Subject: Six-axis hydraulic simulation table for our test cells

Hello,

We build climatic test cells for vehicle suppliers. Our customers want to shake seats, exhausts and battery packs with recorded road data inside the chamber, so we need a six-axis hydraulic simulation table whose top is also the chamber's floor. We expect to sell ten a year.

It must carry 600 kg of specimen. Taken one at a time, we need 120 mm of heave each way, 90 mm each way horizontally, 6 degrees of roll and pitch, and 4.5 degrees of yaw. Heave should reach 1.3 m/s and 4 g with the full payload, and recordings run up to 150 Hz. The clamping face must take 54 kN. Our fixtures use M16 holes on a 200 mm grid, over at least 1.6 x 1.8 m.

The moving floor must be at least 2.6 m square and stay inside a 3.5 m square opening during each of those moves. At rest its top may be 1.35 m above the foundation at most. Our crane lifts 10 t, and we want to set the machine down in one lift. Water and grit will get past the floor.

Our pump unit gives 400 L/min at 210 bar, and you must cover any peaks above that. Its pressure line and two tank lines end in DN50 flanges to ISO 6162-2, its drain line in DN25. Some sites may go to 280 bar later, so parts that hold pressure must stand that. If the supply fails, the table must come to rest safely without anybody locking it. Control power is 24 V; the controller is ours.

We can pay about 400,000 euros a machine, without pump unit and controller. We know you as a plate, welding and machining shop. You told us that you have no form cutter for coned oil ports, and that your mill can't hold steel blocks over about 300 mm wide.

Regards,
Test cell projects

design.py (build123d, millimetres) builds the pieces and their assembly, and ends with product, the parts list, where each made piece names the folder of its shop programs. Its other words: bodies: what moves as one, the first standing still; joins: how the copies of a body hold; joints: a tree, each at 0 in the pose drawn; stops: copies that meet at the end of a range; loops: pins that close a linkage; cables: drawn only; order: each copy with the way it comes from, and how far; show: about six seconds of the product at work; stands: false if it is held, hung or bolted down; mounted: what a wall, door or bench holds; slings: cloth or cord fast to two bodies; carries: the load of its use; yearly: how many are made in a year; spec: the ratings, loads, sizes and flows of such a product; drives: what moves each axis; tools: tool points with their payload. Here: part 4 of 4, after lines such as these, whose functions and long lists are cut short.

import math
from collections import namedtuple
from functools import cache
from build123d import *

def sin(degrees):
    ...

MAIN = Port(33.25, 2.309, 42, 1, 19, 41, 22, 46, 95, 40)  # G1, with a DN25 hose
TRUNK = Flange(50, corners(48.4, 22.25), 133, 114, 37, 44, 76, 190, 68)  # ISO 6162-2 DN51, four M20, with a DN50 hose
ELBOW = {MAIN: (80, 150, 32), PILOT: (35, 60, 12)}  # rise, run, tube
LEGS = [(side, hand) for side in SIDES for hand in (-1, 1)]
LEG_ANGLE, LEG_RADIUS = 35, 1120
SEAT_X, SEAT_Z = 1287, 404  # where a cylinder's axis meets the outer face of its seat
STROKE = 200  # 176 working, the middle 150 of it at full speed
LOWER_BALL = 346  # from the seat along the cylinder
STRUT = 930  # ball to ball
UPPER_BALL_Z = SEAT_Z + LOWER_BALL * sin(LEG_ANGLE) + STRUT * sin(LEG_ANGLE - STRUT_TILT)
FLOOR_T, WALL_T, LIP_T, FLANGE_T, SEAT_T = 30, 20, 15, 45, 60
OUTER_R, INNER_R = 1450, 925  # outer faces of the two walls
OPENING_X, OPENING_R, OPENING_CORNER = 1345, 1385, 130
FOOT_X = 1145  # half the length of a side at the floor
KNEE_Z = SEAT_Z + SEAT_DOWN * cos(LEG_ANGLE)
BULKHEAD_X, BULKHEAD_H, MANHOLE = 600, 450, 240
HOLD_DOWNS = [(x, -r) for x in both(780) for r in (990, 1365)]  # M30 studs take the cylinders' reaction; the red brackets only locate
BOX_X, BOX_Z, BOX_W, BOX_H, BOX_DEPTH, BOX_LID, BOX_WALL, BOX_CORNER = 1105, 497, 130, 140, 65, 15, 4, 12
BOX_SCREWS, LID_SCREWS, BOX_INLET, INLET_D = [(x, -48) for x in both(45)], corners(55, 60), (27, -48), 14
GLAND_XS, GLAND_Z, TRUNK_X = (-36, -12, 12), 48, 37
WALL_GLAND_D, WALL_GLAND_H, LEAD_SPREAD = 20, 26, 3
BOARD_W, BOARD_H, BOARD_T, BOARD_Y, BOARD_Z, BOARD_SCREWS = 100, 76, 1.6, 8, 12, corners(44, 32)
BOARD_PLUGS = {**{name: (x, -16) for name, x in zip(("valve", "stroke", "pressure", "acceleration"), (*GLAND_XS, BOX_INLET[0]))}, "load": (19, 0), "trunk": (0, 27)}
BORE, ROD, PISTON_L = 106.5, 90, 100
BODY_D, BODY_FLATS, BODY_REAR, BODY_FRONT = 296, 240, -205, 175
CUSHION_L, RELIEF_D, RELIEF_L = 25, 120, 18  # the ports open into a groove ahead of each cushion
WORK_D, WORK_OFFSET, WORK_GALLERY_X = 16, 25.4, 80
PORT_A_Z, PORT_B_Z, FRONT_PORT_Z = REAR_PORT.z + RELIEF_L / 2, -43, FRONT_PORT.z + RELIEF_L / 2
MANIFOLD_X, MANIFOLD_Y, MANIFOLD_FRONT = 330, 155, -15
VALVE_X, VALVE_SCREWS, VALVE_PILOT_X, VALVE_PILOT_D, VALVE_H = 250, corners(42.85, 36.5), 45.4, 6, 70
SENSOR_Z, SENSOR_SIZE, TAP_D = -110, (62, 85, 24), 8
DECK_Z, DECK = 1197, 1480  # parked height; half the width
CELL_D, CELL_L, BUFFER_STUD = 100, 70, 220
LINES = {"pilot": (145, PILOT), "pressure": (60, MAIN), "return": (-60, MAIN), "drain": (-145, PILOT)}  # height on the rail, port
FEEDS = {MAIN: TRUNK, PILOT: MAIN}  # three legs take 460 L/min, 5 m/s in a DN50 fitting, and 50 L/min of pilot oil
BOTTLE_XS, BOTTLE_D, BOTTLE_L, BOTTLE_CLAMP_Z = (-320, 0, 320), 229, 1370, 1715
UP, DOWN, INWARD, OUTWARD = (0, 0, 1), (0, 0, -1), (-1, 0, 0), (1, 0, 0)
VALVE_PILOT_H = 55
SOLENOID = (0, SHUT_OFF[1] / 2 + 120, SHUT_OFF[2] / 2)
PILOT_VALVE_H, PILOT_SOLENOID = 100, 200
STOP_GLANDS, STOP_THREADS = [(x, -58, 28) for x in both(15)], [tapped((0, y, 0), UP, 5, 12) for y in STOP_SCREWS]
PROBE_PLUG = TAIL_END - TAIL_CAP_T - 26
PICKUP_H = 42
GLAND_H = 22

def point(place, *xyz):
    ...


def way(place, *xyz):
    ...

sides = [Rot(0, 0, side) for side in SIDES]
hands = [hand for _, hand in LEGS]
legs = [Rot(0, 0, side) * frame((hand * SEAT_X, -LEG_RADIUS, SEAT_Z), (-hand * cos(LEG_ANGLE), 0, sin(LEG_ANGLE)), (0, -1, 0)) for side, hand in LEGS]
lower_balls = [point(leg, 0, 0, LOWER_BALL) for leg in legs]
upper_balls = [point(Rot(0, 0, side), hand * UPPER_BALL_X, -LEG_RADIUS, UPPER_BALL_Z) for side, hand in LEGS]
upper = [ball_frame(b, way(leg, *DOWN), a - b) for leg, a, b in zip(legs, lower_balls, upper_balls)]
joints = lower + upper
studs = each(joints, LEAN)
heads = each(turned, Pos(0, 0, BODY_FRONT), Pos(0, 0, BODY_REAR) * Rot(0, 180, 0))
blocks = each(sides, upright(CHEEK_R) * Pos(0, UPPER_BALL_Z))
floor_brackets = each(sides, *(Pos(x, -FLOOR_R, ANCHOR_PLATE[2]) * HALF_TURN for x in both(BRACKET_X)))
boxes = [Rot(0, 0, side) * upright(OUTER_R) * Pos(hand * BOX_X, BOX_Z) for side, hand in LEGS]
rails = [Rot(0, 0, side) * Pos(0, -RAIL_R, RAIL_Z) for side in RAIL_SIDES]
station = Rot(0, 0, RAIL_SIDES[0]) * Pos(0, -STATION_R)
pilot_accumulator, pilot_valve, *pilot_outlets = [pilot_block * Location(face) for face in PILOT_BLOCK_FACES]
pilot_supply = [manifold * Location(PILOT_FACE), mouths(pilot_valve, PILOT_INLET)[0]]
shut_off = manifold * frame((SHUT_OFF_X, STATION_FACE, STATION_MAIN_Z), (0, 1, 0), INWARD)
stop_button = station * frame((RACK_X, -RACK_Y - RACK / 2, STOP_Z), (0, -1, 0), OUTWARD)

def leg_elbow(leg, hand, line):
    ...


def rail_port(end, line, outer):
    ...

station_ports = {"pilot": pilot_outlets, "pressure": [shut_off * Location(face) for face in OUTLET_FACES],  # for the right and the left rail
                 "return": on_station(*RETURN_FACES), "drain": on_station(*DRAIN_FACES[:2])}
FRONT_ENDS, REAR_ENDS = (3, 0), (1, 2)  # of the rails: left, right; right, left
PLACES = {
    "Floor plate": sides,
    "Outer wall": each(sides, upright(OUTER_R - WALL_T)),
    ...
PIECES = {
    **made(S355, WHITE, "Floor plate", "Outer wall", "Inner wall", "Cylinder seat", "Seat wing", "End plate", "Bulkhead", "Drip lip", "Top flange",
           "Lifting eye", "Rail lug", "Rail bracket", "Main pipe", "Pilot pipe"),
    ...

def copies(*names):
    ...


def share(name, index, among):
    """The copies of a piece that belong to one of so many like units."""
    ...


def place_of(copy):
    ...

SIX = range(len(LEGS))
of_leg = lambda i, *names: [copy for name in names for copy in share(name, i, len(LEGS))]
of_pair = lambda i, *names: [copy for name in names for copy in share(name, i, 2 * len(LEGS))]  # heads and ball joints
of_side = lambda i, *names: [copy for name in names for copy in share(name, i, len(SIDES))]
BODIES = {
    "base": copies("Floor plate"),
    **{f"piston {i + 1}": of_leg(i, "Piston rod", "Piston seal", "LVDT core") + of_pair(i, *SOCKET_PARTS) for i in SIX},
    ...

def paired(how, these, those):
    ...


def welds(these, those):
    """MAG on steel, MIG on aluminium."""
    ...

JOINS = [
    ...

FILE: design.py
    *welds(copies("Rack post"), ["Rack tie-1", "Rack brace-1", "Rack bar-1"]),
    *welds(["Rack tie-2"], copies("Rack mast", "Rack leg")),
    *paired("clamp", copies("Bottle clamp"), copies("Bottle")),
]

# ---------------------------------------------------------------- hoses and cables
# Oil: 210 bar, 920 L/min at the peak of a heave, from the pump unit's DN50 line into the service manifold's store gallery and its two bottles.
# Behind the bottles the shut-off valve lets it on, at 35 bar (low) or in full (high), by a DN50 hose to each rail, and from the rails' blocks a
# pressure, return, pilot and drain hose go to each valve manifold. Two DN50 lines lead the return to the tank, and a DN25 line the drain.
# Pilot oil leaves the store ahead of the shut-off valve, through the fine filter and the pilot valve; it also feeds the bearings (13 L/min a cylinder).
# Electrics: the controller's cabinet gives 24 V at 0.5 A to each trunk socket; the junction board fuses it (1 A) and passes on
#   24 V 0.3 A, the 10 V command and the spool signal to the servo valve,
#   24 V 20 mA and the signal of the differential pressure sensor,
#   5 V 3.5 kHz and the two secondaries of the LVDT,
#   4 mA constant current for the accelerometer,
#   10 V and the bridge signal of the load cell on the front buffer (first leg only).
# The cabinet's two-channel safety relay reads the stop button and the cell's guard switches. By the button's M12 plug and its two cables it gives
#   24 V 1.3 A to the pilot valve, first on, so that spools and bearings have oil before the cylinders do, and held for 5 s after a stop,
#   24 V 1.3 A each to the low and the high solenoid of the shut-off valve. These drop at once: the valve shuts the bottles off and dumps the rails.
RUBBER, DRAIN_RED, LEAD_GREY = "black rubber", "#b3202a plastic", "#d5d3cc plastic"
LOOPS = {  # from an elbow on the manifold out to the rail: (x, distance from the centre, height) in the leg's side, for a right-hand leg
    "front": {"pilot": [(1830, 1330, 250), (2080, 1300, 70), (2340, 1110, 185), (2440, 800, 295)],
              "pressure": [(1850, 1380, 255), (2110, 1330, 100), (2460, 1150, 90), (2630, 930, 120), (2560, 700, 270)],
              "return": [(1560, 1590, 30), (1900, 1430, 24), (2190, 1200, 24), (2450, 1000, 85), (2500, 770, 165)],
              "drain": [(1560, 1540, 75), (1800, 1540, 70), (2130, 1410, 12), (2400, 970, 12), (2380, 720, 110)]},
    "side": {"pilot": [(1780, 1290, 340), (2000, 1450, 400), (1930, 1630, 380)],
             "pressure": [(1860, 1330, 255), (2080, 1420, 140), (2150, 1590, 205), (2020, 1700, 335)],
             "return": [(1530, 1600, 35), (1780, 1900, 24), (2090, 1810, 35), (2140, 1620, 100), (2020, 1520, 215)],
             "drain": [(1560, 1520, 80), (1820, 1490, 50), (1920, 1600, 110), (1790, 1680, 175)]},
}
SAGS = {"pilot": [(-230, 720, 880), (900, 1130, 470)], "pressure": [(80, 820, 530), (1070, 1040, 335)],  # to the right rail, from the station
        "return": [(420, 640, 500), (1140, 1000, 235)], "drain": [(470, 500, 320), (1110, 970, 90)]}
LANES = {"pilot": [(-230, 550, 840), (300, 510, 780), (840, 760, 330), (1510, 760, 0)], "pressure": [(220, 730, 500), (870, 740, 220), (1460, 650, 0)],  # to the left rail
         "return": [(1000, 130, 410), (1550, 480, 0)], "drain": [(900, 30, 330), (1550, 370, 0)]}
BEHIND = {"pilot": 2840, "pressure": 2920, "return": 3040, "drain": 3130}  # over the floor, behind the base
PILOT_LOOP = [(-710, 200, 490), (-620, 450, 520), (-470, 490, 690)]  # from the filter to the pilot valve
BESIDE = {"pilot": [(2380, 2000, 0), (2000, 2330, 190), (1640, 2200, 400)], "pressure": [(2450, 2150, 0), (2000, 2520, 160), (1620, 2380, 280)],  # round its corner, up to the rail
          "return": [(2500, 2230, 0), (2010, 2660, 0), (1580, 2450, 110)], "drain": [(2620, 2310, 0), (1980, 2770, 0), (1480, 2450, 0)]}


def run(d, finish, points, ways, bodies=None):
    """A hose or cable through points; ways are its directions at the ends and wherever else it is guided. It lies level on the floor."""
    points = [Vector(p) for p in points]
    through = []
    for i, (body, p) in enumerate(zip(bodies or len(points) * ["base"], points)):
        ahead = ways.get(i) or ways.get(i - len(points)) or (p - points[i - 1]).normalized() + (points[i + 1] - p).normalized()
        through.append([body, p, Vector(ahead.X, ahead.Y, ahead.Z * (p.Z > d / 2 + 5)).normalized()])
    return {"d": d, "finish": finish, "through": through}


def elbow_tip(place, size):
    return point(place, ELBOW[size][1], 0, ELBOW[size][0]), way(place, *OUTWARD)


def straight_tip(place, size):
    return point(place, 0, 0, size.reach), way(place, *UP)


def hose(line, size, first, middle, last):
    return run(size.hose, DRAIN_RED if line == "drain" else RUBBER, [first[0], *middle, last[0]], {0: first[1], -1: -last[1]})


def leg_hose(i, line):
    (side, hand), size = LEGS[i], LINES[line][1]
    last = straight_tip(rail_port(i - 2, line, False), size) if side else elbow_tip(rail_port(FRONT_ENDS[i], line, True), size)
    loop = [point(Rot(0, 0, side), hand * x, -r, z) for x, r, z in LOOPS["side" if side else "front"][line]]
    return hose(line, size, elbow_tip(leg_elbow(legs[i], hand, line), size), loop, last)


def feed_hose(number, line):
    size = FEEDS[LINES[line][1]]
    first, last, lying = straight_tip(station_ports[line][number], size), straight_tip(rail_port(REAR_ENDS[number], line, True), size), size.hose / 2 + 1
    over_floor = [*(point(station, x, y, height or lying) for x, y, height in LANES[line]), (0, BEHIND[line], lying),
                  *(point(sides[2], -x, -r, height or lying) for x, r, height in BESIDE[line])]
    return hose(line, size, first, over_floor if number else [point(station, *p) for p in SAGS[line]], last)


def on_board(box, name):
    x, y = BOARD_PLUGS[name]
    return point(box, x, y + BOARD_Y, BOARD_Z + 12)


def lead(i, name, route, arrives):
    """From a plug on the junction board down through a gland and along the wall to the cylinder."""
    box, (side, hand), (x, y) = boxes[i], LEGS[i], BOARD_PLUGS[name]
    gland = [point(box, x, y + BOARD_Y - 24, GLAND_Z), point(box, x, -BOX_H / 2 - GLAND_H - 5, GLAND_Z)]
    down = point(Rot(0, 0, side), hand * (FOOT_X - 20) + x / 2, -OUTER_R - 50 - x / 2, KNEE_Z + 30)
    points = [on_board(box, name), *gland, down, *(point(legs[i], a, hand * b, c) for a, b, c in route)]
    return run(6, LEAD_GREY, points, {0: way(box, *UP), 1: Vector(DOWN), 2: Vector(DOWN), -1: way(legs[i], arrives[0], hand * arrives[1], arrives[2])})


def table_lead(i, name, start, leaves, first, beside):
    """From a sensor on the table down to a slack length on the trough's floor, through the bulkhead and the wall to the junction board."""
    (side, hand), box, (x, y) = LEGS[i], boxes[i], BOARD_PLUGS[name]
    slack = [first, (hand * 200, -1250, FLOOR_T + 4), (hand * 400, -1230, FLOOR_T + 4), (hand * BULKHEAD_X, -1220, 175), (hand * 850, -1320, 300), (hand * 1030, -1335, 425)]
    inlet, rise = (BOX_INLET[0] + beside, BOX_INLET[1]), (y + BOARD_Y - BOX_INLET[1]) / 2
    inside = [(*inlet, -WALL_T - WALL_GLAND_H - 2), (*inlet, BOARD_Z + 20), ((inlet[0] + x) / 2, inlet[1] + rise, BOARD_Z + 20 + rise)]
    points = [start, *(point(Rot(0, 0, side), a, b + 3 * hand * beside, c) for a, b, c in slack), *(point(box, *p) for p in inside), on_board(box, name)]
    ways = {0: leaves, 2: way(box, hand, 0, 0), 3: way(box, hand, 0, 0), -4: way(box, *UP), -3: way(box, *UP), -2: Vector(UP), -1: way(box, *DOWN)}
    return run(5, "#1f5a48 plastic", points, ways, ["table"] + (len(points) - 1) * ["base"])


def trunk_lead(box):
    points = [point(box, TRUNK_X, 8 - BOX_H / 2, GLAND_Z), point(box, TRUNK_X, -8, GLAND_Z + 5), point(box, 26, BOARD_PLUGS["trunk"][1] - 2, GLAND_Z + 7), on_board(box, "trunk")]
    return run(6, LEAD_GREY, points, {0: Vector(UP), 1: Vector(UP), -1: way(box, *DOWN)})


VALVE_PLUG = BODY_REAR - VALVE_H - VALVE_PILOT_H - 22
CABLES = [
    *(leg_hose(i, line) for i in SIX for line in LINES),
    *(feed_hose(number, line) for number in range(2) for line in LINES),
    hose("pilot", MAIN, straight_tip(pilot_supply[0], MAIN), [point(station, *p) for p in PILOT_LOOP], straight_tip(pilot_supply[1], MAIN)),
    *(cable for i in SIX for cable in (
        lead(i, "valve", [(400, -150, -130), (385, -20, -330), (310, 0, -410), (VALVE_X, 0, VALVE_PLUG)], UP),
        lead(i, "stroke", [(420, -130, -170), (400, 20, -430), (170, 30, -570), (30, 10, -575), (0, 0, PROBE_PLUG)], UP),
        lead(i, "pressure", [(385, -130, -40), (355, -75, SENSOR_Z + 5), (MANIFOLD_X + SENSOR_SIZE[2] / 2, -SENSOR_SIZE[1] / 2, SENSOR_Z)], (0, 1, 0)),
        table_lead(i, "acceleration", point(PLACES["Accelerometer"][i], 0, 0, PICKUP_H), way(PLACES["Accelerometer"][i], *UP), (hands[i] * 90, -1200, 450), LEAD_SPREAD),
        trunk_lead(boxes[i]))),
    table_lead(0, "load", point(PLACES["Load cell"][0], 0, 0, CELL_L - 10) + Vector(DOWN) * CELL_D / 2, Vector(DOWN), (-60, -1250, 420), -LEAD_SPREAD),
    run(8, RUBBER, [point(stop_button, *STOP_GLANDS[1]), *(point(station, *p) for p in ((300, -225, 1020), (165, -130, 900), (160, 60, 890), (70, 160, 900))), point(shut_off, *SOLENOID)],
        {0: Vector(DOWN), -1: Vector(DOWN)}),
    run(8, RUBBER, [point(stop_button, *STOP_GLANDS[0]), *(point(station, *p) for p in ((230, -240, 980), (-90, -220, 850), (-160, -80, 830), (-190, 100, 790), (-290, 240, 680), (-400, 210, 590))),
                    point(pilot_valve, 0, 0, PILOT_SOLENOID)], {0: Vector(DOWN), -1: Vector(UP)}),
]


# ---------------------------------------------------------------- order of assembly
def put(names, travel, direction=UP, place=None):
    """One step: the copies come from a direction in the coordinates of the first, or of a place."""
    return {"put": list(names), "from": way(place or place_of(names[0]), *direction), "travel": travel}


def one_by_one(names, travel, direction=UP, place=None):
    return [put([name], travel, direction, place) for name in names]


def opened(names):
    return [{"put": [name], "in_place": "opened"} for name in names]


def group(name, steps, travel, direction, place):
    return [{"group": name, "steps": steps}, put([f"@{name}"], travel, direction, place)]


WORLD, OUT = Location(), (0, -1, 0)


def weld_side(i):
    side = sides[i]
    return [*one_by_one(of_side(i, "Floor plate", "Inner wall", "Bulkhead", "Pocket liner"), 700, UP, WORLD),
            *one_by_one(of_side(i, "End plate", "Seat wing", "Cylinder seat"), 1100, OUT, side), put(of_side(i, "Outer wall"), 200, OUT, side),
            *one_by_one(of_side(i, "Jack lug", "Jack pad"), 200, OUT, side)]


def weld_rail(i):
    """A rail is welded aside, pickled and flushed, and then screwed to its lugs."""
    steps = [put(share("Rail bracket", i, 2), 300, OUT, rails[i]), *one_by_one(share("Main pipe", i, 2) + share("Pilot pipe", i, 2), 2400),
             *one_by_one(share("Rail block", i, 2) + share("Feed block", i, 2), 60, OUTWARD)]
    return [put(share("Rail lug", i, 2), 100, OUT, rails[i]), *group(f"rail {i + 1}", steps, 300, OUT, rails[i]), put(share("Rail screw", i, 2), 40)]


def build_head(n):
    sleeve = [put(of_pair(n, "Bearing sleeve"), 10), *one_by_one(of_pair(n, "Restrictor"), 20)]
    return [put(of_pair(n, "Bearing head"), 10), *one_by_one(of_pair(n, "Head plug"), 20), *one_by_one(of_pair(n, "Rod seal", "Wiper"), 40),
            *group(f"sleeve {n + 1}", sleeve, 120, DOWN, heads[n]), *opened(of_pair(n, "Back-up ring")),
            put(of_pair(n, "Head O-ring"), 20, DOWN), put(of_pair(n, "Gallery O-ring"), 80, DOWN)]


def build_cylinder(i):
    rod = [put(of_leg(i, "Piston rod"), 10), put(of_leg(i, "Piston seal"), 400)]
    steps = [put(of_leg(i, "Cylinder body"), 10), *one_by_one(of_leg(i, "Gallery plug", "Port plug"), 30), *group(f"rod {i + 1}", rod, 700, UP, legs[i])]
    for n in (2 * i, 2 * i + 1):
        steps += [*group(f"head {n + 1}", build_head(n), 380, UP, heads[n]), put(of_pair(n, "Head screw"), 120)]
    return steps + [put(of_leg(i, "Work O-ring", "Pilot O-ring"), 20, OUTWARD, legs[i]), put(of_leg(i, "Valve manifold"), 50, OUTWARD),
                    put(of_leg(i, "Manifold screw"), 240), put(of_leg(i, "Flushing plug", "Test point", "Sensor O-ring"), 40),
                    put(of_leg(i, "Pressure sensor"), 40), put(of_leg(i, "Sensor screw"), 50)]


def dress_cylinder(i):
    return [put(of_leg(i, "LVDT core", "LVDT probe"), 270, DOWN), *one_by_one(of_leg(i, "Tie rod"), 250, DOWN), put(of_leg(i, "Tail tube"), 285, DOWN),
            put(of_leg(i, "Tail cap"), 50), *one_by_one(of_leg(i, "Tie nut", "Probe nut"), 120)]


def fit_socket(n):
    return [put(of_pair(n, "Ball socket"), 100), put(of_pair(n, "Socket screw"), 110)]


def fit_ball(n):
    joint, stud = joints[n], studs[n]
    return [*one_by_one(of_pair(n, "Ball seat", "Ball shim"), 100), put(of_pair(n, "Ball stud"), 100, UP, joint),
            {"put": of_pair(n, "Ball cap"), "path": [way(joint, *UP) * 12, way(stud, *UP) * 160]}, put(of_pair(n, "Cap screw", "Grease nipple"), 60), put(of_pair(n, "Jackbolt nut"), 100)]


# Each stud is turned by its flats into the strut until its tip stops, and its jackbolts are tightened from the side with a ring spanner.
def build_leg(i):
    strut = [put(of_leg(i, "Strut tube"), 10), *one_by_one(of_pair(i, "Strut end") + of_pair(i + 6, "Strut end"), 40, DOWN)]
    top = [put(of_leg(i, "Socket flange"), 10), *fit_socket(i + 6), *fit_ball(i + 6)]
    return [*fit_socket(i), *one_by_one(of_leg(i, "Nose gasket", "Nose tube", "Nose ring"), 300), put(of_leg(i, "Nose screw"), 100), *fit_ball(i),
            *group(f"strut {i + 1}", strut, 115, UP, studs[i]), put(of_leg(i, "Bellows"), STRUT, UP, studs[i]), *opened(of_leg(i, "Bellows band") + of_pair(i, "Collar band")),
            {"group": f"upper joint {i + 1}", "steps": top},
            {"put": [f"@upper joint {i + 1}"], "path": [way(studs[i], *UP) * 54, way(legs[i], *OUTWARD) * 300]}]


TABLE_STEPS = [
    *one_by_one(copies("Table half"), 50),
    *one_by_one(copies("Hub tube", "Joint rib", "Drum rib", "Joint plate", "Drum segment", "Drum gusset", "Side outrigger", "Front outrigger", "Rear outrigger", "Belly plate"), 400, DOWN, WORLD),
    *one_by_one(copies("Rim beam"), 200, OUT), *(put([bar], 100, OUT) for bar in copies("Rim stiffener")), put(copies("Rim pad", "Buffer plate"), 200, DOWN),
    put(copies("Thread insert"), 30), put(copies("Blanking bolt"), 30), *one_by_one(copies("Side panel", "End panel"), 30), put(copies("Panel screw"), 40),
    *(step for i in range(3) for step in (put(of_side(i, "Block dowel"), 40), {"put": of_side(i, "Joint block"), "path": [way(blocks[i], *UP) * 35, Vector(DOWN) * 400]})),
    *({"put": of_leg(i, name), "path": [way(blocks[i // 2], *DOWN) * 430, way(blocks[i // 2], hands[i], 0, 0) * 220, Vector(DOWN) * 500]}
      for name in ("Block washer", "Block screw") for i in SIX),
    put(copies("Accelerometer")[1::2], 12), put(copies("Pickup block"), 20), put(copies("Pickup screw"), 90),
    *one_by_one(copies("Buffer"), 30), *one_by_one(copies("Buffer stud"), 260), *one_by_one(copies("Buffer nut", "Load cell"), 70),
]
BASE_ANCHORS, STORE_SCREWS = len(floor_brackets), len(BOTTLE_XS) * len(TRUNK.screws)
fours = lambda names: [names[i : i + 4] for i in range(0, len(names), 4)]
STATION_STEPS = [
    put(copies("Anchor")[BASE_ANCHORS:], 50), put(copies("Rack sole"), 50),
    put(copies("Rack foot"), 100, UP, WORLD), put(copies("Rack post", "Rack mast", "Rack leg"), 100),
    *one_by_one(["Rack tie-1", "Rack brace-1"], 100, OUT, station), put(["Rack tie-2"], 100, (0, 1, 0), station),
    put(copies("Rack bearer"), 100, OUTWARD), put(copies("Rack bar"), 100), put(copies("Anchor nut")[BASE_ANCHORS:], 50),
    put(copies("Service manifold"), 900, OUTWARD), put(copies("Station bolt"), 40),
    put(copies("Pilot filter"), 90), *one_by_one(copies("Shut off valve", "Stop button"), 30), put(copies("Shut off screw"), 180), put(copies("Stop screw"), 80),
    put(copies("Pilot block"), 100, (0, 1, 0)), put(copies("Rack screw")[3:], 80), *one_by_one(copies("Line accumulator")[-1:] + copies("Pilot valve"), 30),
    put(copies("Bottle flange"), 30), put(copies("Port screw")[:STORE_SCREWS], 90),
    put(copies("Bottle"), 30), put(copies("Bottle clamp"), 500), put(copies("Rack screw")[:3], 80), put(copies("Bottle cap"), 30),
]
# The machine is built on trestles 300 high, which leave room behind the seats for the cylinders and their tails. Complete, it is set down on its
# foundation and levelled; the holes for the studs are drilled through its floor plates.
SETTING_DOWN = [
    *({"put": of_side(i, name)[k::2], "path": [Vector(UP) * 120, way(sides[i], *OUT) * (y + OPENING_R - 45), Vector(UP) * 600, way(sides[i], *OUT) * 400]}
      for name in ("Hold down stud", "Hold down nut") for i in range(3) for k, (_, y) in enumerate(HOLD_DOWNS[:2])),
    *one_by_one(copies("Anchor")[:BASE_ANCHORS], 150, (0, 1, 0)),
    *({"put": [bracket], "path": [Vector(UP) * 42, way(place_of(bracket), 0, 1, 0) * 150]} for bracket in copies("Floor bracket")),
    *(step for i in SIX for step in (put(of_leg(i, "Bracket screw"), 40), put([f"Anchor nut-{i + 1}"], 40))),
]
ORDER = [
    *(step for i in range(3) for step in weld_side(i)), *one_by_one(copies("Drip lip", "Top flange"), 100), *one_by_one(copies("Lifting eye"), 100, UP, WORLD), *weld_rail(0), *weld_rail(1),
    put(copies("Jack screw"), 100),
    *({"put": of_side(i, "Wall gland"), "path": [way(sides[i], 0, 1, 0) * 200, Vector(UP) * 300]} for i in range(3)),
    *(step for i in SIX for step in (*group(f"cylinder {i + 1}", build_cylinder(i), 270, DOWN, legs[i]), put(of_leg(i, "Seat screw"), 120))),
    *(step for i in SIX for step in dress_cylinder(i)),
    *(step for i in SIX for step in build_leg(i)),
    # The table is lowered onto stands, and the struts lie in slings until their flanges are dowelled and screwed to it.
    *group("table", TABLE_STEPS, 600, UP, WORLD),
    *({"put": of_leg(i, name), "path": [way(upper[i], *UP) * 80, Vector(DOWN) * 230, way(sides[i // 2], *OUT) * 1200]} for name in ("Flange dowel", "Flange screw") for i in SIX),
    *one_by_one(copies("Accelerometer")[::2], 12),
    *(step for i in SIX for step in opened(of_leg(i, "Ball boot", "Boot band") + of_pair(i + 6, "Collar band"))),
    *(step for i in SIX for step in (put(of_leg(i, "Servo valve"), 30), put(of_leg(i, "Valve screw"), 90), put(copies("Line accumulator")[2 * i : 2 * i + 2], 25),
                                     put(of_leg(i, "Gas cap"), 25))),
    *SETTING_DOWN,
    *STATION_STEPS,
    *one_by_one(copies("Pilot elbow"), 15), *one_by_one(copies("Main elbow"), 22), *one_by_one(copies("Pilot hose end", "Main hose end", "Trunk hose end"), 25),
    *(put(screws, 220) for screws in fours(copies("Port screw")[STORE_SCREWS:])),
    *(step for i in SIX for step in (put(of_leg(i, "Junction box"), 30), put(of_leg(i, "Box screw"), 90), put(of_leg(i, "Cable gland", "Trunk socket"), 20),
                                     *(put(of_leg(i, name), 80) for name in ("Junction board", "Board screw", "Junction lid", "Lid screw")))),
]


# ---------------------------------------------------------------- the show
def strokes(x=0, y=0, z=0, roll=0, pitch=0, yaw=0):
    """The six piston positions that hold the table so far from the middle of its travel."""
    lift = (STROKE / 2 + LOWER_BALL + STRUT) * sin(LEG_ANGLE) + SEAT_Z - UPPER_BALL_Z
    centre = Pos(0, 0, DECK_Z - 164)
    pose = Pos(x, y, z + lift) * centre * Rot(pitch, roll, yaw) * centre.inverse()
    moves = {}
    for i, leg in enumerate(legs):
        ball = point(leg.inverse() * pose, *upper_balls[i])
        moves[f"cylinder {i + 1}"] = round(ball.Z - math.sqrt(STRUT**2 - ball.X**2 - ball.Y**2) - LOWER_BALL, 1)
    return moves


SHOW = [{"move": strokes(**pose), "seconds": seconds} for seconds, pose in (
    (0.8, {}), (0.5, {"z": 140}), (0.6, {"z": -163}), (0.5, {"x": 103}), (0.5, {"x": -103}), (0.4, {"y": 118}), (0.5, {"y": -118}),
    (0.5, {"roll": 7.6}), (0.5, {"roll": -7.6}), (0.5, {"pitch": 8.4}), (0.5, {"pitch": -7.2}), (0.4, {"yaw": 5.3}), (0.4, {"yaw": -5.3}), (0.4, {}))]

product = {
    "name": "Six-axis hydraulic simulation table",
    "yearly": 10,
    "pieces": PIECES,
    "bodies": BODIES,
    "joins": JOINS,
    "joints": [
        # A rod is also free to turn in its bearings, which does nothing to the table
        *({"name": f"cylinder {i + 1}", "type": "slide", "on": "base", "moves": f"piston {i + 1}", "at": legs[i].position, "axis": way(legs[i], *UP), "range": [0, STROKE]} for i in SIX),
        # Each ball can swing 27 degrees about its socket's axis, and the pistons' strokes ask 24 at most; in a loop it has no range of its own
        *({"name": f"lower ball {i + 1}", "type": "ball", "on": f"piston {i + 1}", "moves": f"strut {i + 1}", "at": lower_balls[i], "axis": way(studs[i], *UP)} for i in SIX),
        {"name": "upper ball 1", "type": "ball", "on": "strut 1", "moves": "table", "at": upper_balls[0], "axis": way(studs[0], *UP)},
    ],
    "loops": [{"between": [f"strut {i + 1}", "table"], "type": "ball", "at": upper_balls[i], "axis": way(studs[i], *UP)} for i in SIX[1:]],
    "stops": [{"joint": f"cylinder {i + 1}", "at": at, "between": of_leg(i, "Piston rod") + of_pair(n, "Bearing sleeve")} for i in SIX for at, n in ((0, 2 * i + 1), (STROKE, 2 * i))],
    "slings": [[f"{name}-{i + 1}", body, f"strut {i + 1}"] for name, body in (("Bellows", "base"), ("Ball boot", "table")) for i in SIX],
    "drives": [{"joint": f"cylinder {i + 1}", "by": of_leg(i, "Cylinder body", "Piston rod"), "rated": 52700, "peak": 53400, "speed": 1000} for i in SIX],
    "tools": [{"on": "Table half-1", "at": [0, 0, DECK_Z], "payload_kg": 600}],
    "carries": [{"on": copies("Table half"), "newtons": 54000}],
    "cables": CABLES,
    "order": ORDER,
    "show": SHOW,
    "stands": False,
    "mounted": copies("Floor plate") + copies("Anchor")[BASE_ANCHORS:],
    "spec": {
        "grams": 8500000,
        "volts": 24,
        "mates": [["Thread insert-1", "M16"]],
        "loads": [{"in": "Cylinder body-1", "bar": 280}],
        "flows": [{"of": "hydraulic oil", "bar": 210, "in": point(legs[i], VALVE_X, k * WORK_OFFSET, BODY_REAR + 5), "out": point(legs[i], 0, k * (BORE + RELIEF_D) / 4, z), "bore": 5}
                  for i in SIX for k, z in ((-1, PORT_A_Z), (1, FRONT_PORT_Z))],
    },
}
